Small pipeline inspection crews keep asking us for an ultrasonic scanner for girth welds that they can afford. They hold the probes by hand now, and the records don't line up. It has to take four TOFD probes, as two pairs across the weld, and two creeping-wave probes once round the outside of the pipe, underneath included. One person does the job, and the largest pipe shouldn't take more than two minutes. Pipes are steel, 500 to 1420 mm across, with walls of 8 to 32 mm. The coating starts 150 mm either side of the weld, so whatever runs on the pipe stays inside that. Slings and supports can stand 250 mm away. A few welds join a concentric reducer whose cone falls away at 10 or 20 degrees. It should straddle those too, and go back to straight without measuring.

Some things are fixed. The TOFD probes have an M10 x 0.75 thread. The creeping-wave probes are 38 x 28 mm, with a locating shoulder 3 mm above the face. All take size 00 coaxial plugs. The pump gives water at 0.5 bar through an 8 mm hose. The flaw detector supplies 5 V for a position signal, which must resolve 0.1 mm. Both stand a metre from the pipe, and the leads must allow a full lap. Crews swap probes on site and won't reset a water gap. Expect mud, rain and couplant everywhere. Keep it under 4.5 kg without leads. Some crews will want to couple a second one to it later.

We'd build 60 a year. We're a small machine shop with ordinary mills and lathes, two people to assemble, and no money for moulds. I'd like it to cost us no more than 3,000 euros to make, without probes and leads.

# The design

**What one lap asks**

The largest pipe has a lap of π × 1420 = 4461 mm. At 50 mm/s that is 89 seconds. A motor, gearbox, battery and controller would save a minute and a half of pushing and eat much of the 3,000 euros, so the scanner is pushed by hand.

The smallest pipe sets the probe travel. With wheels 210 mm apart on a 500 mm pipe, the steel bulges up between them and falls away ahead of them. The largest pipe sets the length of the leads.

**Holding on under the pipe**

A band or chain round the pipe would need resetting for every diameter. I use four magnetic wheels of 44 mm: two mild steel pole discs with a neodymium ring between them, on an aluminium hub that doesn't short the flux. I estimate 120 N a wheel, still to be tested. Upside down, the four must carry 35 N of weight and 60 to 85 N of probe springs, about 120 N against 480 N.

Wheels at the ends of the frame would stand on the coating. They hang on legs that slide along the rails, and run within 75 mm of the middle.

**A frame that straddles and folds**

Two 20 x 20 slotted rails, 168 mm apart, cross the weld. Each carriage has a lever and a slot nut, so probe spacing is set without tools. The frame's outer faces lie 223 and 203 mm from the hinge.

A one-piece frame would be simpler, but it can't sit on a reducer. So each rail has a hinge. The worst load on it is pulling the scanner straight off by both handles: about 240 N a side, acting some 155 mm from the wheels, gives 37 N m. The springs help a little, and I design for 36 N m, 18 on each hinge. Smooth cheeks under a lever at 3 kN hold only 3000 × 0.2 × 6.5 mm × 2 faces = 8 N m. Face teeth of 60 degrees hold 3000 / tan 30° × 6.5 mm = 34 N m. There are 36 of them, so the fold locks in steps of 10 degrees and straight is one of the steps. One lever turn moves the loose cheek 0.8 mm, past the 0.6 mm of mesh.

The side bars close the frame and carry the handles. Their end lugs are half as thick as the bar, so the lugs of a second frame can lap them.

**Straight posts for the TOFD pairs**

Any shift of a wedge along the weld has to be corrected in the record. A 52 mm swinging arm would add 52 − √(52² − 14.6²) = 2 mm as it rises on a 500 mm pipe. A straight plunger adds none. The wedge sits 42 mm to the side of that plunger, so a plain sleeve 21 mm long would lose roughly 2 × 0.15 × 42 / 21 = 60% of the spring's force to friction. I pay for 6 mm ball splines instead. Their stroke is 18 mm up and 12 mm down.

**Swinging arms for the probes in front**

The creeping-wave probes run ahead of the frame, where the steel falls away. On a 500 mm pipe their arms hang about 39 degrees down, and the stop is at 46. A torsion spring round the pivot gives 0.67 N m / 51 mm = 13 N on flat steel and about 8 N on the smallest pipe, before friction. These arms use the same leg as the wheels, one of them mirrored, and a third arm carries the encoder. Each runs on two plastic bushes, set well apart.

**Swivels that must not stick**

A creeping-wave probe hangs 61 mm to one side of its swivel, whose bearings are 8 mm apart. They carry 7.2 and 6.2 times the probe's force. Plain bushes would drag with 0.15 × 13.4 × 3 mm = 6 mm times that force, and the probe's feet can right it with as little as 2.5 mm. So all six swivels get pairs of 686 ball bearings. A 50 N knock puts 360 N on one of them, against a static rating of 440 N.

**Wedges and the water gap**

The wedges are acrylic. At 2730 m/s against 5920 in steel, a 23.5 degree port gives a 60 degree beam, and the probe's axis meets the sole under the gimbal. A glued brass bush carries the probe's thread.

Four carbide pins hold each sole 0.3 mm off the steel. The frames of the creeping-wave probes have theirs 18 mm apart along the weld, so a 500 mm pipe takes up 9² / 500 = 0.16 mm and leaves 0.14. Each of these probes sits on its shoulder, drawn down by two set screws, so the gap comes back after a change.

**Counting millimetres**

A 40 mm wheel with a 12-bit sensor gives 4096 / (π × 40) = 32.6 steps a millimetre. Ten bits would give 8, too coarse for 0.1 mm. Shaft seal, O-ring and cable gland close the housing.

**Hoses and leads**

The 8 mm hose feeds a manifold with six 4 mm outlets. Each branch splits at a Y-piece into two ports at its probe. Eight coaxial leads run in a braid, which is tied to a block on the rear rail so that a tug doesn't reach the plugs. The umbilical is 6 m long: one lap and 1.5 m more.

**Sixty sets from bar**

No mould pays at this number. Most frame and arm parts are milled from 6061 and anodised, axles and pivot pins are turned from 303 stainless, and the rails are sawn from stock 6063 profile. The ribbed bands that guard the magnets are printed. Handles, levers, splines, bellows and fittings are bought. Milling asks for rounded inside corners and few setups. Legs, posts and side bars come in two hands.

**Putting it together and keeping it going**

Slot nuts go into the rails before the side bars close them. The right half slides onto the two hinge bolts from behind, then come release springs, loose cheeks and levers. Wheels, arms and posts are built on the bench and clamped on. Each bare arm serves as the lever that winds its own spring. With its two gimbal screws out, a wedge slides off by hand.

**Against the brief**

- Pipes of 500 to 1420 mm: met for travel. The posts use 14.6 of 18 mm and their forks lean 13 of 20 degrees.
- Walls: 32 mm needs wedges 74 mm apart for beams crossing at two thirds depth, and the rails allow it. At 8 mm, missed for that depth: even with the toes touching, at 28 mm, the beams cross 8.1 mm down, at the back wall, and the weld's cap keeps the wedges further apart. What such a scan still shows is to be tested. Thin walls need a second set of wedges with 70 degree beams, which at 8 mm stand 2 × 5.3 × tan 70° = 29 mm apart, and with shorter toes, to be worked out from the cap's width. They also need 15 MHz probes: two cycles at 5 MHz are 2.4 mm of path, so the lateral wave would hide the top √(15.7² − 14.5²) = 6 mm.
- Holding on underneath: to be tested, as the pull is an estimate.
- One person, two minutes: missed, as one person can't safely let go of it; the time is to be tested. The wheels have no brake, so a hand stays on the scanner at the pipe's flanks. If that hand slips, 3.6 kg runs down the pipe, so the wheels must get a brake that grips by itself when the scanner is let go. At a friction of 0.1 on wet steel, four locked wheels hold 0.1 × (480 − 85) = 40 N against 35 N of weight. That leaves 5 N for the brake itself and the hanging leads, so their weight must be worked out first, and the magnets made stronger if it comes to more. The brake must act on all four wheels and be tested there, and it adds some mass and cost. How one grip frees four wheels that slide along the rails and fold with them is still to be worked out.
- Inside the coating: met, within 75 mm as set. Inside the supports: met, 223 mm.
- Reducers: the straight, 10 and 20 degree settings are met; a lap on a cone is to be tested. The hinge is 82 mm above the steel, so at 20 degrees the weld lies 82 × tan 10° = 14 mm left of it, and the carriages must be spread first. Spread as in the model, the wedges of a pair stand 140 and 150 mm apart, against 74 mm for a 32 mm wall. How far they can slide back once the frame is folded must be worked out before release.
- Position: 0.03 mm steps, met. Slip is to be tested.
- Probes, plugs, hose and 5 V: met, with M10 x 0.75 bushes, 38 x 28 mm pockets with a ledge 3 mm up, size 00 plugs, an 8 mm push-in coupling and a 5 V encoder. Water flow at 0.5 bar: to be tested.
- Probe change without resetting: met, as only the shoulder's ±0.02 mm changes with the probe.
- Leads: 6 m against 5.5 needed, met as long as they lie within 80 mm of the pipe.
- Mud and water: to be tested. The posts' side windows end 2 mm below the top of the spline nut, which closes them; 3 mm higher, they would let splash in above it. The bellows can't breathe through closed windows, and on the smallest pipe each pushes out some 170 mm² × 14.6 mm = 2.5 cm³. So a splash-proof membrane vent is screwed into the roof of each post. Whether it still breathes fast enough when smeared with couplant is part of the test.
- Mass: 3.6 kg by estimate without the brake, against 4.5. The first one gets weighed.
- Second scanner: missed with all probes on both, otherwise to be tested. The lugs take it ahead or behind, and its bolts and levers come with it, but the wheels and arms between the two frames must first be moved clear of each other or taken off. The rear scanner's creeping-wave probes run 156 mm ahead of its middle, and the front one's rear wedges stand at 2 × 108 − 58 = 158 mm, so one or the other has to come off. To keep both, the second frame needs longer lugs, still to be worked out.
- 3,000 euros: not costed. Hand pushing, stock profile, bought levers and the absence of moulds serve it; four ball splines, twelve swivel bearings, the brake and the second set of wedges work against it. Prices for the bought parts and hours for the rest must settle it before release, and show whether two people can assemble 60 a year.

Pulling straight off takes some 400 N. Rocking it off by one handle takes about 240 × 93 / 260 = 86 N, and that is what the instructions will say.

I haven't yet drawn the brake or the thin-wall wedges into the model that follows. Both hold up its release: the brake because someone could get hurt, the wedges because the brief asks for thin walls.

design.py (build123d, millimetres) builds the pieces and their assembly, and ends with product, the parts list, where each made piece names the folder of its shop programs. Its other words: bodies: what moves as one, the first standing still; joins: how the copies of a body hold; joints: a tree, each at 0 in the pose drawn; stops: copies that meet at the end of a range; followers: pushed along until they touch; rolls: how it runs on the floor; springs: their two ends; cables: drawn only; order: each copy with the way it comes from, and how far; show: about six seconds of the product at work; along: threaded on before the wire is fixed; yearly: how many are made in a year; spec: the ratings, loads, sizes and flows of such a product. Part 1 of 4:

FILE: design.py
"""Six-probe ultrasonic scanner for girth welds on pipelines, hand-pushed version.

X runs along the rails, across the weld; Y runs along the weld, the creeping-wave probes at -Y.
 Four magnetic wheels hold the frame on it; two sprung arms press the
creeping-wave probes down, four sprung posts the TOFD wedges, and a third arm the encoder's wheel."""
import math
from collections import defaultdict

from build123d import *


# ---------------------------------------------------------------- general
PITCH = {2: 0.4, 3: 0.5, 4: 0.7, 5: 0.8}  # ISO coarse threads
CLEAR = {2: 2.4, 3: 3.4, 4: 4.5, 5: 5.5}  # clearance holes
CSK_D, CSK_M4 = 4.5, 9  # countersinks for ISO 10642 M2 and M4
LEAD = 0.3  # lead-in chamfer of bores and shaft ends
EDGE = 0.5  # chamfer round milled faces
PIN, PIN_FIT, PIN_TIGHT = 6, 5.98, 6.02  # axles, pins and hinge bolts in H7 bores: sliding, pressed (s6)
HEAD_D, HEAD_FLATS, HEAD_T = 10, 7, 2.5  # their heads, sunk against turning
END_THREAD = 9  # depth for their retaining screws
STOP_D, STOP_L, STOP_R, STOP_IN = 2.5, 8, 8.8, 2  # stop pins: size, radius of their arc slots, reach into them
STOP_SLOT = 2.9
BUSH_BORE, BUSH_D, BUSH_L, BUSH_FLANGE, BUSH_T, END_PLAY = 6.03, 7, 6, 9, 0.5, 0.1  # two plastic bushes carry each arm; the flange is narrower than the spring's arbor
SEAT_WASHER = (9, 3.2, 0.8)  # ISO 7093 M3, under every M3 end screw
POCKET_R, INSIDE_R = 1.6, 2.6  # inside corners of small pockets and of outlines
TIGHT, DOWEL_TIGHT = 0.01, 0.02  # pressed bearing seats (N7) and dowel holes are reamed or bored this much under size

# ---------------------------------------------------------------- frame
RAIL = 20  # 20 x 20 profile with slot 6
RAIL_GAP = 168
RAIL_START, LEFT_END, RIGHT_END = 18, 204, 184  # from the hinge; the scales read to 20 on the left and 18 on the right
SLOT_W, SLOT_LIP, SLOT_ROOM, SLOT_DEEP, SLOT_FLOOR = 6.2, 1.8, 11, 6, 5.6
RAIL_CORNER, RAIL_THREAD = 0.8, 14
TICK_DEEP, TICK_LONG, TICK_MARGIN = 0.15, (2, 3, 4.5), 2
SCALES = ((-1, 1, 5, 10), (1, 25.4 / 16, 8, 16))  # side, pitch, ticks to a middle and to a long one: millimetres in front, inches behind
# Both ends of a rail are located and clocked apart from their screws: it can roll 0.15 degrees in the side bar and 0.1 at the hinge.
BAR_SOCKET, BAR_SOCKET_R = (19.6, 20.3, 4), 0.8  # width, height with room for the extrusion's 0.15, depth; corners
SPIGOT_W, SPIGOT_L, SPIGOT_R = BAR_SOCKET[0] - 0.04, BAR_SOCKET[2] + 0.3, 4  # the rail's flanks are milled to fit it; their run-out
RAIL_PIN, RAIL_PIN_AT, RAIL_PIN_OUT = (2.5, 8), 7.6, 3  # two dowels in opposite corners of its other end
RAIL_PIN_DEEP = RAIL_PIN[1] - RAIL_PIN_OUT + EDGE
RAIL_PIN_HOLE, RAIL_PIN_SLOT = (RAIL_PIN[0] + 0.02, 4), (3.2, 3.5)  # a hinge half takes one in a hole (size, depth) and one in a slot (length, depth)
NUT_L, NUT_W, NUT_T, NUT_NOSE = 12, 10, 3.2, 0.6  # slot nuts
SPARE_NUTS = (155, 169)
HINGE_Z, KNUCKLE_R, HINGE_BASE, TONGUE_T, FORK_HEEL = 14, 9, 8, 10, 8
HINGE_SINK = (9.8, 3)  # for the button head that holds the rail
FOLD = (-10, 30)  # up, down
FOLD_PIN, FOLD_PIN_R, FOLD_PIN_AT = (4, 16), 8, 220  # the stop: tight in the fork, free in the loose cheek
FOLD_NOTCH, FOLD_PIN_FREE, FOLD_PIN_ROOM = 4.2, 4.1, 0.7  # its notch in the tongue, its hole in the cheek, room beyond its ends
# Face teeth lock the fold, straight or in steps of 10 degrees. At a lever's 3 kN each hinge holds 33 N m without any friction;
# pulling the scanner off by both handles asks 18 N m of it. One turn of the lever frees the teeth
TEETH, TOOTH_ANGLE, TOOTH_R, TOOTH_MESH, TOOTH_ROOM = 36, 60, (5, 8), 0.6, 1  # inner and outer radius; engagement; depth of the run-outs
TOOTH_FLANK = math.tan(math.radians(TOOTH_ANGLE / 2))
TOOTH_SLOPE = math.sin(math.radians(90 / TEETH)) / TOOTH_FLANK  # the roots run to the centre, so that the flanks bear all along
CHEEK_PLAY, TENON_W, TENON_L, TENON_T, TENON_PLAY = 0.2, 10, 7.5, 4, 0.04  # the loose cheek and the tenon that takes its torque
RELEASE_D, RELEASE_WIRE, RELEASE_COILS, RELEASE_FREE, RELEASE_SEAT = 7.8, 0.6, 2.5, 8, (8.2, 4.5)  # 4 N lift the cheek out of the teeth
CHEEK_TIPS = TONGUE_T / 2 - TOOTH_MESH
RELEASE_FITTED = RELEASE_SEAT[1] - TOOTH_MESH + TOOTH_ROOM
BOLT_SEAT, BOLT_SHANK, BOLT_L = 4.5, 18, 30  # pressed into the fork so far; the thread begins inside the loose cheek
BAR_T, BOSS_R, BOSS_FLAT, BAR_BLEND, BAR_EDGE = 19, 16.5, 13.5, 4.5, 0.8
LUG_T, LUG_AT, LUG_SINK = BAR_T / 2, 24, (10.5, 3)  # a mating lug's round end clears the boss by 0.5
BAR_GROOVE = (134, 6, 3)  # length, width, depth
BAR_SINK = (9.5, 6)
HANDLE_L, HANDLE_H, HANDLE_W, HANDLE_T, HANDLE_HOLES, HANDLE_FOOT, HANDLE_THREAD = 136, 50, 16, 14, 122, 4, 10
LEVER_L, LEVER_HUB, LEVER_COLLAR, LEVER_SEAT, LEVER_TOP, LEVER_TIP, LEVER_STUD = 46, 14, 10, 8, 29, 38, 12

# ---------------------------------------------------------------- carriages and wheels
PLATE_T, PLATE_W, PLATE_CORNER, RIB_W, RIB_H = 7, 20, 2.5, 6, 1.7
NUT_ROOM = NUT_L / 2 + 0.1
LEG_T, LEG_OUT, LEG_DOWN, EYE_R, LEG_HEEL, LEG_KNEE, LEG_WAIST, LEG_BLEND = 10, 21, 46, 9, 8, 20, 3.5, 4.5
WHEEL_D, WHEEL_GAP = 44, 5
POLE_T, POLE_ROUND = 4.5, 3
MAGNET_D, MAGNET_BORE, MAGNET_T = 40, 23, 6  # about 120 N a wheel; the four carry 36 N of weight and 60 to 85 N of springs
HUB_D = MAGNET_BORE - 0.2  # the pole discs' bore; the hub under it clears a sintered ring that is 0.1 under size
BAND_D, BAND_RIBS, BAND_GROOVE = WHEEL_D - 0.8, 72, 0.9  # it stays off the steel when magnet and band lie 0.3 off centre
CAP_D, CAP_T, CAP_HOLE, CAP_PCD, CAP_SCREWS, CAP_THREAD, CAP_PLAY = 27, 2, 9, 18, 4, 7, 0.3
WHEEL_BEARING = (6, 13, 5, 8.2)  # 686: bore, outside, width, inner ring
HUB_LIP, SPACER_D, SPACER_NOSE = 11.4, 10, 8
WHEEL_W = 2 * POLE_T + MAGNET_T
HUB_L = WHEEL_W - CAP_T - CAP_PLAY
HUB_SEAT = HUB_L - 2 * WHEEL_BEARING[2]
AXLE_L = LEG_T + WHEEL_GAP + HUB_L - LEAD
RAIL_Z = WHEEL_D / 2 + LEG_DOWN

# ---------------------------------------------------------------- sprung arms, measured outward from the leg
COLLAR_D, COLLAR_L, COLLAR_BASE, COLLAR_CUP, COLLAR_SCREW, RIM_NOTCH = 17, 12, 5, 15.4, 45, 2  # the two set screws stand 45 degrees each side of -Y
COLLAR_FLAT = (4, 0.3)  # length and depth of the flats that they bear on
COLLAR_STEP = (1.5, 2.5, 15)  # a step in the cup's floor takes the spring's bend: depth, width, degrees beyond the first hole
COIL_WIRE, COIL_R, COIL_PITCH, COIL_BEND, COIL_LEG, COIL_WIND = 2, 6.1, 2.05, 3, 3, 76  # 9 N mm a degree: 12 N at the probe, 6.5 N on a 500 mm pipe
COIL_TUCK = 15  # degrees that the wire turns inward before each leg's bend, so that the legs stay inside the cups
COIL_HOLE, COIL_TIP = 2.3, 0.4  # holes for the legs, and the lead-in on their tips
ARM_IN, ARM_OUT, ARM_T, ARM_L, ARM_W, ARM_HUB_R, ARM_EYE_R, ARM_BLEND = 15, 33, 6, 52, 11, 9, 7.5, 6
ARM_FLOOR, ARBOR_D, ARBOR_END = 24.4, 9.4, 9.5  # the spring's cup in the hub, and the arbor in it; 2.6 N m at the stop put 17 MPa on a bush
ARM_RECESS, ARM_RECESS_DEEP, NOSE_R, NOSE_ANGLE, NOSE_BLEND = 15.4, 5, 5.7, 30, 0.8
ARM_DROOP = (-4, 46)  # below level, from stop to stop
WASHER_D, WASHER_T, WASHER_FLATS = 14.8, 3, 4.8
WASHER_AT = ARM_OUT - ARM_RECESS_DEEP + BUSH_T + END_PLAY
ARM_PIN_L = LEG_T + WASHER_AT + WASHER_T - 0.2
COLLAR_END = ARBOR_END - BUSH_T
COIL_REACH = COIL_BEND * (1 - COIL_PITCH / math.hypot(COIL_PITCH, 2 * math.pi * COIL_R))  # of a leg's bend, seen along the axis
COIL_LEG_AT = Vector(COIL_R - COIL_BEND, 0) + Vector(COIL_BEND, COIL_REACH).rotate(Axis.Z, COIL_TUCK)
COIL_LEG_R = COIL_LEG_AT.length
COIL_LAG = math.degrees(math.atan2(COIL_LEG_AT.Y, COIL_LEG_AT.X))
# Each swivel turns on two 686 ball bearings, 8 apart. Their drag is under 0.5 mm x the probe's force, and the wear pins right the probe with 2.5 mm or more;
# 50 N on a creeping-wave probe put 360 N on a bearing, which bears 440 at rest
SWIVEL_BEARING, SWIVEL_SPACER = WHEEL_BEARING, (11.3, 12.9, 3)  # the spacer between the outer rings: bore, outside, length
SWIVEL_GAP, SWIVEL_LIP, SWIVEL = 1.3, 1, 15  # from arm or fork to the housing; its lip, bored as the wheel's; degrees each way, enough for a 500 mm pipe
# An M4 screw draws the swivel pin's collar against arm or fork. At 3 kN the joint stays shut to 5.6 N m; those 50 N ask 3.1, and bend the pin to 175 MPa
SWIVEL_SEAT, SWIVEL_COLLAR, SWIVEL_THREAD = 3, (11, 2), 6.5  # the pin's pilot; its collar; that screw's thread
SWIVEL_BORE = SWIVEL_BEARING[1] - TIGHT
SWIVEL_WALL = SWIVEL_LIP + 2 * SWIVEL_BEARING[2] + SWIVEL_SPACER[2]
SWIVEL_END = SWIVEL_GAP + SWIVEL_WALL + END_PLAY  # the end screw seats on the pin, so the bearings keep their play
SWIVEL_Z = 12
BOSS_D, BOSS_L, CROSS_L, CROSS_W, CROSS_H, CROSS_DROP, CROSS_CORNER = 18, 14, 76, 7, 6, 4, 1
FINGER_L, FINGER_H, FINGER_T, FINGER_END, FINGER_TIP_R, FINGER_KNEE = 70, 12, 5, 6.5, 3.5, 22
FINGER_SLIT, FINGER_RELIEF, FINGER_PITCH, FINGER_CLEAR = 1.5, (4, 19), 6, 3.2
GIMBAL_Z, GIMBAL, GIMBAL_PIN = 6, 8, 3  # above the sole; degrees each way; pin
GIMBAL_HOLE, GIMBAL_DEEP = 3.1, 3.5
FRAME_L, FRAME_W, FRAME_H, FRAME_LUG, FRAME_WIDE, FRAME_BARB, FRAME_SCREWS = 48, 36, 13, 20, 47, (-6, 20), 18
FRAME_STOP, FRAME_CORNER, FRAME_WEAR = 4.7, 1.5, (22, 9)
PROBE_L, PROBE_W, PROBE_H, PROBE_CORNER, PROBE_SOCKETS, PROBE_SCREWS, PROBE_SINK = 38, 28, 22, 2.5, 18, 16, (5, 2.4)
# The probe's shoulder sits on a ledge of the frame, which sets the water gap: 0.3 on flat steel, 0.14 on a 500 mm pipe
PROBE_NOSE, PROBE_PLAY = (35, 25, 3), 0.2  # length, width and height of what lies under that shoulder; play in the frame
PROBE_VEE, PROBE_VEE_RISE = 1.8, 0.2  # a vee across each end of the case lies higher than the set screws, so they draw it down on the ledge
WATER_GROOVE = (3, 1)  # in the soles
WEAR_PIN, WEAR_HOLE, WEAR_PROUD = (2, 3), 2.05, 0.3  # four carbide pins hold each sole off the steel, on a 500 mm pipe too, and level it
FINGER_PIVOT = FINGER_L - FINGER_TIP_R - FINGER_PITCH
FINGER_DROP = SWIVEL_Z - CROSS_DROP - GIMBAL_Z - WEAR_PROUD
FINGER_Y = (FRAME_WIDE + 1 + FINGER_T) / 2
ARM_POSE = math.degrees(math.asin((WHEEL_D / 2 - SWIVEL_Z) / ARM_L))  # on flat steel; on a pipe the arms hang lower
COIL_TURNS = 8 - (COLLAR_SCREW + ARM_POSE + 2 * COIL_LAG) / 360  # from the collar's hole to the arm's
COIL_START = COIL_LEG + COIL_BEND + 0.2  # the fixed leg ends just inside the collar

# ---------------------------------------------------------------- posts, measured from the rail's middle
POST_OUT, POST_SQUARE, POST_CORNER, POST_D, POST_LOW, POST_SHOULDER, POST_TOP = 26, 19, 1.5, 17, -12, 19, 54
POST_LEVER, POST_PLATE_END, POST_PLATE_H, POST_BLEND, POST_EDGE = 21, 28, 18, 3.2, 1
POST_WINDOW = (6, 11, -2.5)  # width, height, middle; the spline nut stands 2 above its top and closes it
VENT, VENT_PITCH = (6, 4, 8, 2.5), 0.75  # the bellows breathe through a vent in the roof: thread, its length, hexagon, height
SPLINE_D, SPLINE_NUT_D, SPLINE_NUT_L, SPLINE_PROUD = 6, 12, 21, 4
POST_BORE, POST_ROOF, DROP, RISE = 9.5, 3, 12, 18  # the stroke from flat steel; a 500 mm pipe takes 14.6 of the rise
SPRING_D, SPRING_WIRE, SPRING_COILS, SPRING_FREE = 9, 0.8, 13.5, 47  # spring-hard wire: 7 N on flat steel, 9 to 14 N and 660 MPa on the pipes
BELLOWS_D, BELLOWS_FOLDS, BELLOWS_WALL, CUFF = 18, 4, 0.5, 3
FOOT_T, FOOT_W, FOOT_Z, FOOT_NECK, FOOT_SOCKET, FOOT_SCREW = 16, 18, 12.5, 6, 12, 9
FORK_BACK, FORK_T, FORK_GAP, FORK_H, FORK_TIP_R, FORK_ROUND, FORK_REACH, FORK_STOP = 6, 6, 23, 10, 4.5, (5, 3), 33, 7.5
FORK_SEAT = SWIVEL_SEAT + 0.7  # for the swivel pin's pilot
COVER_D, COVER_T, COVER_PLUG = 15, 2, 1.8  # the cap over the foot's bearings
FORK_SWIVEL = 20  # degrees each way: 13 for a 500 mm pipe, the rest for a seam
KNOB_D, KNOB_T, KNOB_DOG, KNOB_RELIEF = 11, 4, 3.5, (3.1, 1.2)
WEDGE_Z = 9  # the wedge's gimbal above its sole; the knobs pass 3.8 over the steel
WEDGE_HEEL, WEDGE_TOE, WEDGE_W, WEDGE_STEP, WEDGE_DECK, WEDGE_ANGLE = 16, 14, 22, 3, 5, 23.5
WEDGE_PORT, PORT_D, PORT_PITCH, PORT_THREAD, PORT_DEEP = (-7, 7), 10, 0.75, 6, 8  # M10 x 0.75 probe port
INSERT_D, INSERT_BORE, INSERT_GROOVE = 12.5, 12.7, (11.9, 1.5)  # the brass bush that carries this thread; its seat, with room for the glue; root and width of its groove
WEDGE_BARB, WEDGE_STOP, WEAR_INSET = (8, 5.5), (4.6, 2.3), 2.6  # the stop pin's slot: width, depth
FORK_TIP = (FORK_REACH, WEDGE_Z + WEAR_PROUD - FOOT_Z)
TOFD_D, TOFD_H = 11, 9
SOCKET_D, SOCKET_H, SOCKET_BORE = 7, 5.5, 4.8  # size 00 push-pull coaxial
PLUG_D, PLUG_L, BOOT_L, LEAD_D = 6.4, 16, 12, 2.8
NUT_LOW = POST_LOW - SPLINE_PROUD
SEAT_Z = NUT_LOW + SPLINE_NUT_L + DROP
SPRING_FITTED = POST_TOP - POST_ROOF - SEAT_Z - SEAT_WASHER[2]
FOOT_TOP = RAIL_Z + NUT_LOW - RISE - FOOT_Z  # the neck's top, above the swivel
SPLINE_L = SEAT_Z - NUT_LOW + RISE + FOOT_SOCKET
BELLOWS_L = SPLINE_PROUD + RISE + FOOT_NECK

# ---------------------------------------------------------------- encoder, measured from its arm
CASE_D, CASE_BORE, CASE_FLOOR, CASE_STEP, CASE_END, CASE_NOSE = 30, 24, 22, 30, 39.5, 16
CASE_WELL, CASE_WELL_END, CASE_LIP, CASE_SEAT = 13, 28, 8, 29
LID_T, LID_END, LID_SCREWS, LID_THREAD, LID_ARM_THREAD, LID_GROOVE, LID_RING = 2, 12.2, 5, 7, 10.5, (9, 2, 21.6), (21, 1.5)
CASE_MOUTH, CASE_MOUTH_END, CASE_RAMP = 25.2, 7, 20  # the ring, 24.6 across, passes the screw holes untouched; a ramp beyond them squeezes it
CASE_RAMP_END = CASE_MOUTH_END + (CASE_MOUTH - CASE_BORE) / 2 / math.tan(math.radians(CASE_RAMP))
LID_STOP = (STOP_D + 0.1, SWIVEL_GAP + STOP_IN + EDGE)  # the arm's stop pin clocks the lid
GLAND_AT, GLAND_D, GLAND_PITCH, GLAND_SEAT, GLAND_SPOT, GLAND_L = 16, 6, 0.75, 14.1, 10, 10
BOARD_D, BOARD_T, BOARD_HOLES, BOARD_HOLE, BOARD_THREAD = 23.4, 1.6, 18, 2.2, 4.5
SHAFT_D, SHAFT_HEAD, SHAFT_START, SHAFT_END, SHAFT_FLAT = 4, 7.8, 25.5, 51, 1.6
SENSE_MAGNET, SENSE_POCKET = (6, 2.5), 2
SHAFT_BEARING = (4, 9, 4, 5.6)  # 684
JOURNAL = SHAFT_D + TIGHT / 2  # k5
SEAL_T, SEAL_OVER = 2, 0.1  # the shaft seal's width, and how far its rubber rim is over size
ROLLER_D, ROLLER_CORD, ROLLER_RIM, ROLLER_W, ROLLER_HUB, ROLLER_HUB_L = 40, 3, 37.5, 6, 14, 5  # 4096 steps a turn are 32.6 a millimetre
ENCODER_POSE = math.degrees(math.asin((WHEEL_D - ROLLER_D) / 2 / ARM_L))
COLLAR_HOLES = (90, 180 - ARM_POSE + ENCODER_POSE)  # for the spring of a probe's arm, and of the encoder's, whose collar stands a quarter turn further

# ---------------------------------------------------------------- water and cable blocks
MANIFOLD_X, MANIFOLD_L, MANIFOLD_H, MANIFOLD_FEET, MANIFOLD_SCREWS = -133.5, 44, 20, 72, 60
OUTLET_PITCH, OUTLET_Z, OUTLET_THREAD = 13, 10.5, 6
G18 = (9.73, 0.907, 8.8)  # G1/8: major, pitch, core
TIE_X, TIE_L, TIE_H, TIE_FEET, TIE_SCREWS, TIE_THREAD = -176, 32, 16, 55, 46, 8
BLOCK_FOOT, BLOCK_EDGE, BLOCK_CORNER = 3, 1.5, 2
OUTLET, INLET = (4, 5, 4, 10, 11), (8, G18[0], 5.5, 13, 12)  # push-in fittings: tube, thread, its length, hexagon, height
COLLET_H = 4
BARB_H, BARB_THREAD, Y_L, Y_D, Y_PITCH = 9, 6, 34, 10, 11
MOUNT_D, MOUNT_T, MOUNT_H = 20, 2, 6
VALVE_L = 46
BRAID_D, STRAP_D, STRAP_W, ENCODER_LEAD = 11, 20, 20, 3
TIE_T, TIE_BASE = 1.2, MOUNT_T + 1.1  # the cable tie's strap, and its underside in the mount
BUNDLE_W, BUNDLE_Z = BRAID_D + INLET[0], MOUNT_H + BRAID_D / 2  # it draws braid and hose, side by side, down on the mount
LEG_TIE, LEG_TIE_DOWN = (2.5, 1), 15  # a small tie holds the encoder's cable to its leg: width, thickness; under the rail's middle
CLIP_X, CLIP_W, CLIP_T, CLIP_BEND, CLIP_HOLE, CLIP_SCREW, CLIP_END = 80, 10, 1.2, 1, 4.4, 9.5, 14.5  # and a P-clip to the rail, halfway along that leg's travel
CLIP_LEGS, CLIP_WASHER = 2 * CLIP_T + 0.2, (4.3, 9, 0.8)  # ISO 7089 M4
ENCODER_PLUG, COUPLING, PLUG_PITCH = (9.5, 36), (14, 38), 11  # at the umbilical's far end: diameter, length

# ---------------------------------------------------------------- where the carriages are clamped
FRONT, REAR = -1, 1
WHEELS = {"front left": (-41, FRONT, 24), "front right": (29, FRONT, -7), "rear left": (-52, REAR, 0), "rear right": (63, REAR, 0)}  # x, rail, lean of the lever
ARMS = {"left": (-62, FRONT, 10), "right": (73, FRONT, 26), "encoder": (29, REAR, 0)}
POSTS = {"front left": (-69, FRONT, -8), "front right": (66, FRONT, -5), "rear left": (-70, REAR, 4), "rear right": (75, REAR, 37)}
Y_PIECES = {"front left": (-29, -51, 90, 0), "front right": (28, -51, 70, 0), "rear left": (-39, 56, 78, -16), "rear right": (28, 54, 85, -4),
            "left": (-23, -163, 57, 0), "right": (37, -163, 57, 0)}  # middle of the two outlets, lean

UP, DOWN = (Align.CENTER, Align.CENTER, Align.MIN), (Align.CENTER, Align.CENTER, Align.MAX)
X, Y, Z = Vector(1, 0, 0), Vector(0, 1, 0), Vector(0, 0, 1)


# ================================================================ features
def facing(at, out):
    return Plane(at, z_dir=out).location


def polar(r, angle):
    return r * math.cos(math.radians(angle)), r * math.sin(math.radians(angle))


def tangent(point, centre, r, side):
    """Where a line from point touches a circle; side 1 is to the left, seen from the point."""
    dx, dy = point[0] - centre[0], point[1] - centre[1]
    u, v = polar(r, math.degrees(math.atan2(dy, dx) - side * math.acos(r / math.hypot(dx, dy))))
    return centre[0] + u, centre[1] + v


def nearest(shapes, *points):
    return [shapes.sort_by_distance(p)[0] for p in points]


def hole(at, out, d, depth, lead=LEAD):
    with Locations(facing(at, out)):
        Cylinder(d / 2, depth, align=DOWN, mode=Mode.SUBTRACT)
        if lead:
            Cone(d / 2, d / 2 + lead, lead, align=DOWN, mode=Mode.SUBTRACT)


def tapped(at, out, m, depth, drilled=None):
    """A thread, and its core hole two pitches deeper unless a depth is given."""
    hole(at, out, m, depth, 0)
    hole(at, out, m - PITCH[m], drilled or depth + 2 * PITCH[m], 0)


def countersunk(at, out, depth):
    hole(at, out, CLEAR[2], depth, (CSK_D - CLEAR[2]) / 2)


def turned(*points):
    """A half section (radius, z) for revolving about Z."""
    with BuildSketch(Plane.XZ) as section:
        Polygon(*points, align=None)
    return section.sketch


def sector(r0, r1, start, end):
    with BuildSketch() as shape:
        Polygon((0, 0), *[polar(3 * r1, a) for a in (start, (start + end) / 2, end)], align=None)
        Circle(r1, mode=Mode.INTERSECT)
        Circle(r0, mode=Mode.SUBTRACT)
    return shape.sketch


def arc_slot(plane, start, end):
    """The track that stops a pin at two angles."""
    play = math.degrees((STOP_SLOT - STOP_D) / 2 / STOP_R)
    with BuildSketch(plane) as slot:
        with BuildLine():
            track = CenterArc((0, 0), STOP_R, start + play, end - start - 2 * play)
        SlotArc(track, STOP_SLOT)
    return slot.sketch


def head_seat(plane):
    """The seat of a flatted head, flats upright."""
    with BuildSketch(plane) as seat:
        Circle(HEAD_D / 2 + 0.25)
        Rectangle(HEAD_FLATS + 0.1, 2 * HEAD_D, mode=Mode.INTERSECT)
        fillet(seat.vertices(), POCKET_R)
    return seat.sketch


def flats(z0, z1, across, count=2):
    with Locations((0, 0, z0)), PolarLocations(across / 2 + 5, count):
        Box(10, 20, z1 - z0, align=UP, mode=Mode.SUBTRACT)


def hex_socket(z, across, depth):
    with BuildSketch(Plane.XY.offset(z)) as socket:
        RegularPolygon(across / 2, 6, major_radius=False)
    extrude(socket.sketch, amount=-depth, mode=Mode.SUBTRACT)


# ================================================================ frame
def rail_section():
    top, under = RAIL / 2, RAIL / 2 - SLOT_LIP
    floor = top - SLOT_DEEP
    side = [(SLOT_FLOOR / 2, floor), (SLOT_ROOM / 2, floor + (SLOT_ROOM - SLOT_FLOOR) / 2), (SLOT_ROOM / 2, under),
            (SLOT_W / 2, under), (SLOT_W / 2, top - EDGE), (SLOT_W / 2 + EDGE, top)]
    with BuildSketch() as section:
        Rectangle(RAIL, RAIL)
        chamfer(section.vertices(), RAIL_CORNER)
        with PolarLocations(0, 4):
            Polygon(*side, *[(-u, v) for u, v in reversed(side)], align=None, mode=Mode.SUBTRACT)
        Circle((5 - PITCH[5]) / 2, mode=Mode.SUBTRACT)
    return section.sketch


def rail_ticks(end):
    """Each tick as (x, side, length), counted from the hinge; end is the side bar's x."""
    return [(math.copysign(k * pitch, end), side, TICK_LONG[(k % middle == 0) + (k % long == 0)])
            for side, pitch, middle, long in SCALES
            for k in range(math.ceil((RAIL_START + TICK_MARGIN) / pitch), int((abs(end) - TICK_MARGIN) / pitch) + 1)]


RAIL_PINS = [(side * RAIL_PIN_AT, side * RAIL_PIN_AT) for side in (1, -1)]


def rail_ends(end):
    """The x of a rail's end at the hinge, and of its end in the socket of the side bar that stands at end."""
    return math.copysign(RAIL_START, end), end + math.copysign(BAR_SOCKET[2], end)


def scaled_rail(end):
    (inner, outer), out = rail_ends(end), math.copysign(1, end) * X
    with BuildPart() as bar:
        extrude(Plane.YZ.offset(min(inner, outer)) * rail_section(), amount=abs(outer - inner))
        hole((inner, 0, 0), -out, 5, RAIL_THREAD, 0)
        hole((outer, 0, 0), out, 5, RAIL_THREAD, 0)
        for y, z in RAIL_PINS:
            hole((inner, y, z), -out, RAIL_PIN[0] - DOWEL_TIGHT, RAIL_PIN_DEEP, 0)
        with BuildSketch():  # the spigot's flanks
            with Locations((outer, 0)), GridLocations(0, SPIGOT_W + 2 * SPIGOT_R, 1, 2):
                SlotCenterToCenter(2 * SPIGOT_L, 2 * SPIGOT_R)
        extrude(amount=RAIL, both=True, mode=Mode.SUBTRACT)
        vee = Face(Wire.make_polygon([(0, 0, -TICK_DEEP), (2 * TICK_DEEP, 0, TICK_DEEP), (-2 * TICK_DEEP, 0, TICK_DEEP)]))
        add([Solid.extrude(Pos(x, side * RAIL / 2, RAIL / 2) * vee, -side * (length + RAIL_CORNER) * Y)
             for x, side, length in rail_ticks(end)], mode=Mode.SUBTRACT)
    return bar.part


def make_left_rail():
    return scaled_rail(-LEFT_END)


def make_right_rail():
    return scaled_rail(RIGHT_END)


def rail_seat(side):
    """What a hinge half needs to take its rail: a sunk screw hole, and a hole and a slot for the dowels."""
    inner, outer = side * (RAIL_START - HINGE_BASE), side * RAIL_START
    hole((inner, 0, 0), -side * X, *HINGE_SINK, 0)
    hole((outer, 0, 0), side * X, CLEAR[5], HINGE_BASE)
    hole((outer, *RAIL_PINS[0]), side * X, *RAIL_PIN_HOLE)
    with BuildSketch(Plane((outer, *RAIL_PINS[1]), x_dir=Y + Z, z_dir=side * X)) as slot:
        SlotOverall(RAIL_PIN_SLOT[0], RAIL_PIN_HOLE[0])
    extrude(slot.sketch, amount=-RAIL_PIN_SLOT[1], mode=Mode.SUBTRACT)


FOLD_STOP = HINGE_Z * Z + (FOLD_PIN_R * X).rotate(Axis.Y, -FOLD_PIN_AT)
TOOTH_START = TOOTH_R[0] - TOOTH_ROOM * TOOTH_FLANK


def tooth_root(r):
    """How far a groove's root lies under the tips."""
    return TOOTH_MESH / 2 + r * TOOTH_SLOPE


def face_teeth(plane, turn):
    """Radial vees between a recess and a ring groove, under the tips in that plane."""
    wide, root, r = TOOTH_ROOM * TOOTH_FLANK, -tooth_root(TOOTH_START), TOOTH_R[1]
    vee = Face(Wire.make_polygon([(TOOTH_START, 0, root), (TOOTH_START, wide, root + TOOTH_ROOM), (TOOTH_START, -wide, root + TOOTH_ROOM)]))
    groove = Solid.extrude(vee, (r - TOOTH_START) * Vector(1, 0, -TOOTH_SLOPE))
    hole(plane.origin, plane.z_dir, 2 * TOOTH_R[0], TOOTH_ROOM, 0)
    revolve(plane * turned((r - wide, 0), (r, -TOOTH_ROOM), (r + wide, 0)), Axis(plane.origin, plane.z_dir), mode=Mode.SUBTRACT)
    with Locations(plane), PolarLocations(0, TEETH, turn):
        add(groove, mode=Mode.SUBTRACT)


def fork_side():
    """The outline that the fork and its loose cheek share."""
    h, heel = RAIL / 2, (-FORK_HEEL, -RAIL / 2)
    with BuildSketch() as side:
        Polygon((-RAIL_START, -h), heel, tangent(heel, (0, HINGE_Z), KNUCKLE_R, -1), (0, HINGE_Z),
                (-KNUCKLE_R, HINGE_Z), (-KNUCKLE_R, h), (-RAIL_START, h), align=None)
        with Locations((0, HINGE_Z)):
            Circle(KNUCKLE_R)
        fillet(nearest(side.vertices(), (-KNUCKLE_R, h)), INSIDE_R)
    return side.sketch


def make_hinge_fork():
    """The base and the front cheek, which holds bolt and stop pin; the rear cheek is loose, so the tongue slides on from behind."""
    h, back, slot = RAIL / 2, HINGE_BASE - RAIL_START, TENON_W + TENON_PLAY
    with BuildPart() as fork:
        extrude(Plane.XZ * fork_side(), amount=h, both=True)
        chamfer(fork.faces().filter_by(Axis.Y).edges(), EDGE)
        with Locations((back, -TONGUE_T / 2, 0)):
            Box(2 * RAIL, RAIL, 3 * RAIL, align=(Align.MIN, Align.MIN, Align.CENTER), mode=Mode.SUBTRACT)
        with BuildSketch(Plane.XZ.offset(-h)) as mortise:
            with Locations((back, 0)):
                Rectangle(2 * RAIL, slot)
                Rectangle(RAIL, RAIL, align=(Align.MIN, Align.CENTER))
            fillet(nearest(mortise.vertices(), (back, slot / 2), (back, -slot / 2)), POCKET_R)
        extrude(amount=TENON_T + CHEEK_PLAY, mode=Mode.SUBTRACT)
        hole((0, -TONGUE_T / 2, HINGE_Z), Y, PIN, RAIL)
        extrude(head_seat(Plane((0, -h, HINGE_Z), x_dir=X, z_dir=-Y)), amount=-HEAD_T, mode=Mode.SUBTRACT)
        hole(FOLD_STOP - TONGUE_T / 2 * Y, Y, FOLD_PIN[0] - DOWEL_TIGHT, (FOLD_PIN[1] - TONGUE_T) / 2 + FOLD_PIN_ROOM)
        rail_seat(-1)
    return fork.part


def make_hinge_cheek():
    """Slides on the bolt and in the fork's mortise; the lever drives its teeth into the tongue's"""
    h, back, face = RAIL / 2, HINGE_BASE - RAIL_START + CHEEK_PLAY, TONGUE_T / 2 + CHEEK_PLAY
    with BuildPart() as cheek:
        with BuildSketch(Plane.XZ.offset(TENON_T - h)) as plate:
            add(fork_side())
            with Locations((back, 0)):
                Rectangle(2 * RAIL, 3 * RAIL, align=(Align.MIN, Align.CENTER), mode=Mode.INTERSECT)
        extrude(amount=h - TENON_T - face)
        chamfer(cheek.faces().sort_by(Axis.Y)[0].edges(), EDGE)
        with BuildSketch(Plane.XZ.offset(-h)) as side:
            add(plate.sketch_local)
            with Locations((back, 0)):
                Rectangle(TENON_L, TENON_W, align=(Align.MAX, Align.CENTER))
            fillet(nearest(side.vertices(), (back, TENON_W / 2), (back, -TENON_W / 2)), POCKET_R)
        extrude(amount=TENON_T)
        chamfer(cheek.faces().sort_by(Axis.Y)[-1].edges(), EDGE)
        with Locations(facing((0, face, HINGE_Z), -Y)):
            Cylinder(TOOTH_R[1], face - CHEEK_TIPS, align=UP)
        face_teeth(Plane((0, CHEEK_TIPS, HINGE_Z), x_dir=X, z_dir=-Y), 180 / TEETH)
        hole((0, CHEEK_TIPS + TOOTH_ROOM, HINGE_Z), -Y, PIN + 0.02, h)
        hole(FOLD_STOP, -Y, FOLD_PIN_FREE, FOLD_PIN[1] / 2 + FOLD_PIN_ROOM, 0)
    return cheek.part


def make_hinge_tongue():
    h, corner = RAIL / 2, (RAIL_START, RAIL / 2)
    with BuildPart() as tongue:
        with BuildSketch(Plane.XZ):
            Polygon((0, HINGE_Z - KNUCKLE_R), (RAIL_START, HINGE_Z - KNUCKLE_R), corner,
                    tangent(corner, (0, HINGE_Z), KNUCKLE_R, -1), (0, HINGE_Z), align=None)
            with Locations((0, HINGE_Z)):
                Circle(KNUCKLE_R)
            notch = sector(FOLD_PIN_R, 2 * FOLD_PIN_R, *[FOLD_PIN_AT + end for end in FOLD])  # for the stop pin
            add(Pos(0, HINGE_Z) * Face(notch.wire().offset_2d(FOLD_NOTCH / 2)), mode=Mode.SUBTRACT)
        extrude(amount=TONGUE_T / 2, both=True)
        with Locations((RAIL_START - HINGE_BASE / 2, 0, 0)):
            Box(HINGE_BASE, RAIL, RAIL)
        face_teeth(Plane((0, TONGUE_T / 2, HINGE_Z), x_dir=X, z_dir=Y), 0)
        hole((0, TONGUE_T / 2, HINGE_Z), Y, *RELEASE_SEAT, 0)
        hole((0, -TONGUE_T / 2, HINGE_Z), -Y, PIN + 0.02, TONGUE_T, EDGE)
        rail_seat(1)
    return tongue.part


def make_release_spring():
    with BuildPart() as spring:
        Cylinder(RELEASE_D / 2, RELEASE_FITTED, align=UP)
        hole((0, 0, 0), -Z, RELEASE_D - 2 * RELEASE_WIRE, RELEASE_FITTED, 0)
    return spring.part


def headed(length, *rest, neck=((PIN_FIT / 2, HEAD_T),)):
    """Half section of a pin with its head at z = 0, as far as length, then the rest of its outline."""
    return [(0, 0), (HEAD_D / 2 - LEAD, 0), (HEAD_D / 2, LEAD), (HEAD_D / 2, HEAD_T), *neck,
            (PIN_FIT / 2, length - LEAD), (PIN_FIT / 2 - LEAD, length), *rest]


BOLT_SECTION = headed(BOLT_SHANK, (2.5, BOLT_SHANK + PIN_FIT / 2 - LEAD - 2.5), (2.5, BOLT_L - 0.6), (1.9, BOLT_L), (0, BOLT_L),
                      neck=((PIN_TIGHT / 2, HEAD_T), (PIN_TIGHT / 2, BOLT_SEAT), (PIN_FIT / 2, BOLT_SEAT + EDGE)))
AXLE_SECTION = headed(AXLE_L, (0, AXLE_L))
ARM_PIN_SECTION = headed(ARM_PIN_L, (0, ARM_PIN_L))


def make_hinge_bolt():
    with BuildPart() as bolt:
        revolve(turned(*BOLT_SECTION), Axis.Z)
        flats(0, HEAD_T, HEAD_FLATS)
    return bolt.part


def chamfered(sketch, thickness, *sides):
    """A plate along X; side 0 is its first face and -1 its last."""
    with BuildPart() as plate:
        extrude(sketch, amount=thickness)
        chamfer([edge for side in sides for edge in plate.faces().sort_by(Axis.X)[side].edges()], BAR_EDGE)
    return plate.part


def make_right_side_bar():
    """Inner face at x = 0. The front lug lies inside, the rear one outside, so that the next frame's lugs lap them;
    the M5 flat-sided bolt and the lever that join two lugs come with that frame."""
    h, at = RAIL / 2, RAIL_GAP / 2
    with BuildPart() as bar:
        with BuildSketch(Plane.YZ, mode=Mode.PRIVATE) as side:
            Rectangle(RAIL_GAP, RAIL)
            with Locations((-at, 0), (at, 0)):
                Circle(BOSS_R)
            fillet([v for v in side.vertices() if abs(v.X) < at and abs(v.Y) > 1], BAR_BLEND)
            Rectangle(RAIL_GAP + 2 * BOSS_FLAT, 2 * RAIL, mode=Mode.INTERSECT)
        add(chamfered(side.sketch, BAR_T, 0, -1))
        for end, x in ((FRONT, 0), (REAR, BAR_T - LUG_T)):
            with BuildSketch(Plane.YZ.offset(x), mode=Mode.PRIVATE) as lug:
                with Locations((end * (at + LUG_AT / 2), 0)):
                    SlotCenterToCenter(LUG_AT, RAIL)
            add(chamfered(lug.sketch, LUG_T, 0 if end == FRONT else -1))
        for x, way in ((0, 1), (BAR_T, -1)):
            with BuildSketch(Plane.YZ.offset(x)):
                SlotOverall(*BAR_GROOVE[:2])
            extrude(amount=way * BAR_GROOVE[2], mode=Mode.SUBTRACT)
        with BuildSketch(Plane.YZ):  # the rails' sockets
            with GridLocations(RAIL_GAP, 0, 2, 1):
                RectangleRounded(*BAR_SOCKET[:2], BAR_SOCKET_R)
        extrude(amount=BAR_SOCKET[2], mode=Mode.SUBTRACT)
        chamfer(bar.edges(Select.LAST).group_by(Axis.X)[0], EDGE)
        for end in (FRONT, REAR):
            hole((BAR_T, end * at, 0), X, *BAR_SINK)
            hole((0, end * at, 0), -X, CLEAR[5], BAR_T, 0)
            hole((0, end * (at + LUG_AT), 0), -X, CLEAR[5], BAR_T, 0)
            tapped((BAR_T / 2, end * HANDLE_HOLES / 2, h), Z, 5, HANDLE_THREAD)
        extrude(head_seat(Plane((0, -at - LUG_AT, 0), x_dir=Y, z_dir=X)), amount=HEAD_T, mode=Mode.SUBTRACT)
        hole((BAR_T, at + LUG_AT, 0), X, *LUG_SINK)
    return bar.part


def make_left_side_bar():
    with BuildPart() as bar:
        add(make_right_side_bar())
        mirror(about=Plane.YZ, mode=Mode.REPLACE)
    return bar.part


# ================================================================ carriages and wheels
def rib(x0, x1):
    """Runs in the rail's slot and keeps a carriage square; it ends beside the slot nut's nose, so that the nut bears on the lips alone."""
    with Locations((x0, -RAIL / 2, 0)):
        Box(x1 - x0, RIB_H, RIB_W, align=(Align.MIN, Align.MIN, Align.CENTER))


def make_leg():
    """Clamps to the rail's -Y face, lever at x = 0; its eye takes a wheel axle or an arm pin pointing to +X."""
    h, eye = RAIL / 2, (-LEG_OUT, -LEG_DOWN)
    front, under, heel = -h - PLATE_T, -h - 0.5, -h + LEG_HEEL
    waist = (-LEG_OUT - LEG_WAIST, -LEG_DOWN + math.sqrt(EYE_R ** 2 - LEG_WAIST ** 2))
    with BuildPart() as leg:
        with BuildSketch(Plane.XZ.offset(h)) as plate:
            Rectangle(PLATE_W, RAIL)
            chamfer(plate.vertices().group_by(Axis.Y)[-1], PLATE_CORNER)
        extrude(amount=PLATE_T)
        with BuildSketch(Plane.YZ.offset(-PLATE_W / 2)) as side:
            Polygon((front, 0), (front, under), waist, eye, tangent((heel, -LEG_KNEE), eye, EYE_R, 1), (heel, -LEG_KNEE),
                    (heel, under), (-h, under), (-h, 0), align=None)
            with Locations(eye):
                Circle(EYE_R)
            fillet(nearest(side.vertices(), waist), LEG_BLEND)
        extrude(amount=LEG_T)
        rib(-PLATE_W / 2, -NUT_ROOM)
        rib(NUT_ROOM, PLATE_W / 2)
        hole((0, front, 0), -Y, CLEAR[5], PLATE_T, 0)
        hole((0, *eye), X, PIN, LEG_T)
        extrude(head_seat(Plane((-LEG_T, *eye), x_dir=Y, z_dir=X)), amount=HEAD_T, mode=Mode.SUBTRACT)
    return leg.part


def make_left_leg():
    with BuildPart() as leg:
        add(make_leg())
        mirror(about=Plane.YZ, mode=Mode.REPLACE)
    return leg.part


def make_wheel_axle():
    with BuildPart() as axle:
        revolve(turned(*AXLE_SECTION), Axis.Z)
        flats(0, HEAD_T, HEAD_FLATS)
        tapped((0, 0, AXLE_L), Z, 4, END_THREAD)
    return axle.part


SPACER_L = WHEEL_GAP + HUB_SEAT
SPACER_SECTION = [(PIN / 2 + 0.05, 0), (SPACER_D / 2, 0), (SPACER_D / 2, SPACER_L - 1.5), (SPACER_NOSE / 2, SPACER_L - 0.5),
                  (SPACER_NOSE / 2, SPACER_L), (PIN / 2 + 0.05, SPACER_L)]


def make_wheel_spacer():
    with BuildPart() as spacer:
        revolve(turned(*SPACER_SECTION), Axis.Z)
    return spacer.part


CAP_PLACES = [polar(CAP_PCD / 2, 360 * k / CAP_SCREWS) for k in range(CAP_SCREWS)]


def make_wheel_hub():
    """Aluminium, so that it doesn't short the magnet"""
    r, seat = HUB_D / 2 - 0.02, (WHEEL_BEARING[1] - TIGHT) / 2
    with BuildPart() as hub:
        revolve(turned((HUB_LIP / 2, 0), (CAP_D / 2, 0), (CAP_D / 2, CAP_T), (r, CAP_T), (r, HUB_L - EDGE), (r - EDGE, HUB_L),
                       (seat + LEAD, HUB_L), (seat, HUB_L - LEAD), (seat, HUB_SEAT), (HUB_LIP / 2, HUB_SEAT)), Axis.Z)
        for x, y in CAP_PLACES:
            tapped((x, y, HUB_L), Z, 2, CAP_THREAD)
    return hub.part


def make_pole_disc():
    """Outer face at z = 0; the magnet lies on the other."""
    bore, recess = HUB_D / 2, CAP_D / 2 + 0.15
    with BuildPart() as disc:
        revolve(turned((recess, 0), (WHEEL_D / 2, 0), (WHEEL_D / 2, POLE_T), (bore + LEAD, POLE_T), (bore, POLE_T - LEAD),
                       (bore, CAP_T + EDGE), (bore + EDGE, CAP_T), (recess, CAP_T)), Axis.Z)
        fillet(disc.edges().group_by(Axis.Z)[0].sort_by(SortBy.LENGTH)[-1], POLE_ROUND)
    return disc.part


def make_wheel_band():
    """Guards the brittle magnet."""
    with BuildPart() as band:
        with BuildSketch():
            Circle(BAND_D / 2)
            Circle(MAGNET_D / 2 + 0.1, mode=Mode.SUBTRACT)
            with PolarLocations(BAND_D / 2, BAND_RIBS):
                Rectangle(BAND_GROOVE, BAND_GROOVE, mode=Mode.SUBTRACT)
        extrude(amount=MAGNET_T - 0.2)
    return band.part


def make_wheel_cap():
    with BuildPart() as cap:
        Cylinder(CAP_D / 2, CAP_T, align=UP)
        chamfer(cap.edges().group_by(Axis.Z)[-1], LEAD)
        hole((0, 0, CAP_T), Z, CAP_HOLE, CAP_T, 0)
        for x, y in CAP_PLACES:
            countersunk((x, y, CAP_T), Z, CAP_T)
    return cap.part


# ================================================================ sprung arms
def make_arm_pin():
    with BuildPart() as pin:
        revolve(turned(*ARM_PIN_SECTION), Axis.Z)
        flats(0, HEAD_T, HEAD_FLATS)
        flats(LEG_T + WASHER_AT, ARM_PIN_L, WASHER_FLATS, 4)
        with Locations((0, 0, LEG_T + COLLAR_BASE / 2)), PolarLocations(PIN_FIT / 2, 3, 90, 270):  # they clock the collar, on either side of the scanner
            Box(2 * COLLAR_FLAT[1], PIN, COLLAR_FLAT[0], mode=Mode.SUBTRACT)
        tapped((0, 0, ARM_PIN_L), Z, 3, END_THREAD)
    return pin.part


COLLAR_SCREWS = (-90 + COLLAR_SCREW, -90 - COLLAR_SCREW)
COLLAR_STEP_ENDS = (COLLAR_HOLES[0] - COLLAR_STEP[2], COLLAR_HOLES[1])


def rim_notches(z):
    """Two notches in the rim of a spring's cup."""
    with Locations((0, 0, z)), PolarLocations(COLLAR_CUP / 2, 2):
        Box(2 * RIM_NOTCH, RIM_NOTCH, 2 * RIM_NOTCH, mode=Mode.SUBTRACT)


def make_spring_collar():
    """Holds the spring's fixed leg; its set screws bear on the pin's flats, so every arm gets the same wind."""
    with BuildPart() as collar:
        Cylinder(COLLAR_D / 2, COLLAR_L, align=UP)
        hole((0, 0, COLLAR_L), Z, COLLAR_CUP, COLLAR_L - COLLAR_BASE, 0)
        rim_notches(COLLAR_L)
        with BuildSketch(Plane.XY.offset(COLLAR_BASE)):
            with BuildLine():
                track = CenterArc((0, 0), COIL_LEG_R, COLLAR_STEP_ENDS[0], COLLAR_STEP_ENDS[1] - COLLAR_STEP_ENDS[0])
            SlotArc(track, COLLAR_STEP[1])
        extrude(amount=-COLLAR_STEP[0], mode=Mode.SUBTRACT)
        Cylinder(ARBOR_D / 2, COLLAR_END, align=UP)
        hole((0, 0, 0), -Z, PIN, COLLAR_END)
        for angle in COLLAR_HOLES:
            hole((*polar(COIL_LEG_R, angle), 0), -Z, COIL_HOLE, COLLAR_BASE, 0)
        for angle in COLLAR_SCREWS:
            out = Vector(*polar(1, angle))
            hole(out * COLLAR_D / 2 + Z * COLLAR_BASE / 2, out, 3, COLLAR_D / 2, 0)
    return collar.part


def make_right_hand_spring():
    """Coil about Z from z = 0, with a leg along Z at each end."""
    with BuildPart() as spring:
        with BuildLine() as path:
            coil = Helix(COIL_PITCH, COIL_TURNS * COIL_PITCH, COIL_R)
            for end, way in ((0, -1), (1, 1)):
                at, along = coil @ end, way * (coil % end)
                ahead, inward = polar(1, COIL_TUCK)
                for toward in (ahead * along - inward * Vector(at.X, at.Y).normalized(), way * Z):
                    tip = at + (along + toward) * COIL_BEND * math.tan(math.radians(along.get_angle(toward) / 2))
                    TangentArc(at, tip, tangent=along)
                    at, along = tip, toward
                Line(at, at + COIL_LEG * along)
        start = path.vertices().sort_by(Axis.Z)[0]
        with BuildSketch(Plane(tuple(start))):
            Circle(COIL_WIRE / 2)
        sweep(path=Wire(path.edges()))
        chamfer(spring.faces().filter_by(Plane.XY).edges(), COIL_TIP)
    return spring.part


def make_left_hand_spring():
    with BuildPart() as spring:
        add(make_right_hand_spring())
        mirror(about=Plane.XZ, mode=Mode.REPLACE)
    return spring.part

def make_arm():
    """Hub on the Z axis, link toward -Y; it serves both sides. The arbor inside the spring sets the two bushes well apart."""
    link = ARM_OUT - ARM_T
    with BuildPart() as arm:
        with BuildSketch(Plane.XY.offset(link)) as outline:
            Circle(ARM_HUB_R)
            with Locations((0, -ARM_L / 2)):
                Rectangle(ARM_W, ARM_L)
            with Locations((0, -ARM_L)):
                Circle(ARM_EYE_R)
            fillet([v for v in outline.vertices() if abs(abs(v.X) - ARM_W / 2) < 0.01], ARM_BLEND)
        extrude(amount=ARM_T)
        with Locations((0, 0, ARM_IN)):
            Cylinder(ARM_HUB_R, link - ARM_IN, align=UP)
        chamfer(arm.faces().sort_by(Axis.Z)[-1].edges() + arm.faces().sort_by(Axis.Z)[0].edges(), EDGE)
        hole((0, 0, ARM_IN), -Z, COLLAR_CUP, ARM_FLOOR - ARM_IN, 0)
        rim_notches(ARM_IN)
        with Locations((0, 0, ARBOR_END)):
            Cylinder(ARBOR_D / 2, ARM_FLOOR - ARBOR_END, align=UP)
        with BuildSketch(Plane.XY.offset(ARM_OUT)) as recess:  # its nose meets the stop washer
            Circle(ARM_RECESS / 2)
            add(sector(NOSE_R, ARM_RECESS, -90 - NOSE_ANGLE / 2, -90 + NOSE_ANGLE / 2), mode=Mode.SUBTRACT)
            fillet([v for v in recess.vertices() if v.Y < -NOSE_R - EDGE], NOSE_BLEND)
        extrude(amount=-ARM_RECESS_DEEP, mode=Mode.SUBTRACT)
        hole((0, 0, ARBOR_END), -Z, BUSH_D, ARM_OUT)
        hole((0, 0, ARM_OUT - ARM_RECESS_DEEP), Z, BUSH_D, BUSH_L)
        hole((0, COIL_LEG_R, ARM_FLOOR), -Z, COIL_HOLE, ARM_OUT - ARM_FLOOR, 0)
        hole((0, -ARM_L, link), -Z, PIN, ARM_T)
        hole((0, -ARM_L, ARM_OUT), Z, PIN, ARM_T, (CSK_M4 - PIN) / 2)
        hole((0, STOP_R - ARM_L, ARM_OUT), Z, STOP_D - DOWEL_TIGHT, ARM_T, 0)
    return arm.part


def make_stop_washer():
    """Keyed on the arm pin's square; the ends of its notch stop the arm."""
    half = (NOSE_ANGLE + ARM_DROOP[1] - ARM_DROOP[0]) / 2 + 1.5
    middle = -90 + sum(ARM_DROOP) / 2
    with BuildPart() as washer:
        with BuildSketch() as outline:
            Circle(WASHER_D / 2)
            add(sector(NOSE_R - LEAD, WASHER_D, middle - half, middle + half), mode=Mode.SUBTRACT)
            fillet(nearest(outline.vertices(), *[polar(WASHER_D / 2, middle + end) for end in (-half, half)]), EDGE)
        extrude(amount=WASHER_T)
        with BuildSketch():
            Circle(PIN / 2 + 0.1)
            Rectangle(WASHER_FLATS + 0.1, WASHER_FLATS + 0.1, mode=Mode.INTERSECT)
        extrude(amount=WASHER_T, mode=Mode.SUBTRACT)
    return washer.part


def make_swivel_pin():
    """Its pilot slips into an arm's eye or a fork's back, and its collar bears at z = 0; a step touches the inner ring alone"""
    (collar, thick), r, step, ring = SWIVEL_COLLAR, PIN_FIT / 2, SPACER_NOSE / 2, SWIVEL_GAP + SWIVEL_LIP
    with BuildPart() as pin:
        revolve(turned((0, -SWIVEL_SEAT), (r - LEAD, -SWIVEL_SEAT), (r, LEAD - SWIVEL_SEAT), (r, 0), (collar / 2, 0), (collar / 2, thick), (step, thick),
                       (step, ring), (r, ring), (r, SWIVEL_END - LEAD), (r - LEAD, SWIVEL_END), (0, SWIVEL_END)), Axis.Z)
        tapped((0, 0, SWIVEL_END), Z, 4, END_THREAD, SWIVEL_END + SWIVEL_SEAT)
        tapped((0, 0, -SWIVEL_SEAT), -Z, 4, SWIVEL_THREAD)
    return pin.part


def make_bearing_spacer():
    """Sets a swivel's outer rings apart"""
    bore, outside, length = SWIVEL_SPACER
    with BuildPart() as spacer:
        Cylinder(outside / 2, length, align=UP)
        hole((0, 0, 0), -Z, bore, length, 0)
    return spacer.part


def swivel_seat(at, out, length):
    """One bore for both bearings from the far face, down to a lip at the face at, which keeps the housing on them."""
    hole(at, out, HUB_LIP, length, 0)
    hole(Vector(at) - out * length, -out, SWIVEL_BORE, length - SWIVEL_LIP)


def make_cross_bar():
    """Swivels about X; its face toward the arm is at x = 0."""
    with BuildPart() as bar:
        with Locations((CROSS_W / 2 - BOSS_L, 0, -CROSS_DROP)):
            Box(CROSS_W, CROSS_L, CROSS_H)
        for x, way in ((-BOSS_L, 1), (CROSS_W - BOSS_L, -1)):  # chamfers where the fingers slide, running out before the boss
            with BuildSketch(Plane.YZ.offset(x)):
                with Locations((0, -CROSS_DROP)), GridLocations(CROSS_L + BOSS_D + 6, CROSS_H + 2 * CROSS_CORNER, 2, 2):
                    SlotOverall(CROSS_L, 4 * CROSS_CORNER)
            extrude(amount=way * 1.5 * CROSS_CORNER, taper=45, mode=Mode.SUBTRACT)
        with BuildSketch(Plane.YZ):
            Circle(BOSS_D / 2)
        extrude(amount=-BOSS_L)
        swivel_seat((0, 0, 0), X, BOSS_L)
        for middle in (ARM_POSE, 180 - ARM_POSE):  # one track for each side of the scanner
            extrude(arc_slot(Plane.YZ, middle - SWIVEL, middle + SWIVEL), amount=-STOP_IN - LEAD, mode=Mode.SUBTRACT)
    return bar.part


def make_finger():
    """Clamp end at x = 0, tip toward -X."""
    h, tip = FINGER_H / 2, (FINGER_TIP_R - FINGER_L, -FINGER_DROP)
    knees = (-FINGER_KNEE, h), (-FINGER_KNEE, -h)
    with BuildPart() as finger:
        with BuildSketch(Plane.XZ):
            Polygon((0, -h), (0, h), knees[0], tangent(knees[0], tip, FINGER_TIP_R, -1), tip, tangent(knees[1], tip, FINGER_TIP_R, 1), knees[1], align=None)
            with Locations(tip):
                Circle(FINGER_TIP_R)
        extrude(amount=FINGER_T / 2, both=True)
        with BuildSketch(Plane.XZ):
            with Locations((-FINGER_END - CROSS_W / 2, 0)):
                RectangleRounded(CROSS_W + 0.04, CROSS_H + 0.02, CROSS_CORNER + 0.05)
            Rectangle(2 * FINGER_RELIEF[1], FINGER_SLIT)
            with Locations((-FINGER_RELIEF[1], 0)):
                Circle(FINGER_RELIEF[0] / 2)
            with Locations((-FINGER_PIVOT, -FINGER_DROP)), GridLocations(FINGER_PITCH, 0, 3, 1):
                Circle((GIMBAL_PIN - DOWEL_TIGHT) / 2)
        extrude(amount=FINGER_T, both=True, mode=Mode.SUBTRACT)
        hole((-FINGER_END / 2, 0, h), Z, FINGER_CLEAR, h, 0)
        hole((-FINGER_END / 2, 0, -h), -Z, 3, h, 0)
    return finger.part


def water_ports(places, top, sole):
    """M3 ports for barbs, drilled on through the sole."""
    for x, y in places:
        tapped((x, y, top), Z, 3, BARB_THREAD + 1.5, top - sole)


def wear_holes(places, sole):
    for x, y in places:
        hole((x, y, sole), -Z, WEAR_HOLE, WEAR_PIN[1] - WEAR_PROUD, 0)


FRAME_WEAR_PLACES = [(u * FRAME_WEAR[0], v * FRAME_WEAR[1]) for u in (-1, 1) for v in (-1, 1)]
FRAME_LEDGE = PROBE_NOSE[2] - GIMBAL_Z


def make_probe_frame():
    """Gimbal axis along Y through the origin; the weld lies toward -X."""
    top = FRAME_H - GIMBAL_Z
    bx, by = -FRAME_BARB[0], FRAME_BARB[1]
    with BuildPart() as frame:
        with BuildSketch(Plane.XY.offset(-GIMBAL_Z)) as plan:
            Rectangle(FRAME_L, FRAME_W)
            Rectangle(FRAME_LUG, FRAME_WIDE)
            fillet([v for v in plan.vertices() if abs(v.X) < FRAME_LUG and abs(v.Y) < FRAME_WIDE / 2 - 1], INSIDE_R)
            fillet([v for v in plan.vertices() if abs(v.X) > FRAME_LUG], FRAME_CORNER)
        extrude(amount=FRAME_H)
        with BuildSketch(Plane.XY.offset(FRAME_LEDGE)):  # the probe's seat
            RectangleRounded(PROBE_L + PROBE_PLAY, PROBE_W + PROBE_PLAY, PROBE_CORNER + PROBE_PLAY / 2)
        extrude(amount=FRAME_H, mode=Mode.SUBTRACT)
        ends = frame.faces().filter_by(Axis.Z).sort_by(Axis.Z)
        chamfer(ends[0].edges() + ends[-1].edges(), EDGE)
        with BuildSketch(Plane.XY.offset(-GIMBAL_Z)):  # the window for its nose
            RectangleRounded(PROBE_NOSE[0] + 2 * PROBE_PLAY, PROBE_NOSE[1] + 2 * PROBE_PLAY, PROBE_CORNER + PROBE_PLAY)
        extrude(amount=FRAME_H, mode=Mode.SUBTRACT)
        with BuildSketch(Plane.XY.offset(-GIMBAL_Z)):  # leads the water all round the probe's face
            RectangleRounded(PROBE_NOSE[0] + WATER_GROOVE[0], PROBE_NOSE[1] + WATER_GROOVE[0], PROBE_CORNER + WATER_GROOVE[0] / 2)
            with Locations((bx, 0)):
                SlotCenterToCenter(2 * by, WATER_GROOVE[0], rotation=90)
        extrude(amount=WATER_GROOVE[1], mode=Mode.SUBTRACT)
        water_ports(((bx, by), (bx, -by)), top, -GIMBAL_Z)
        wear_holes(FRAME_WEAR_PLACES, -GIMBAL_Z)
        for side in (-1, 1):
            hole((0, side * FRAME_WIDE / 2, 0), side * Y, GIMBAL_HOLE, GIMBAL_DEEP)
            hole((-FINGER_PITCH, side * FRAME_WIDE / 2, 0), side * Y, FRAME_STOP, GIMBAL_DEEP, 0)
            hole((-FRAME_L / 2, side * FRAME_SCREWS / 2, 0), -X, 3, (FRAME_L - PROBE_L) / 2, 0)
    return frame.part
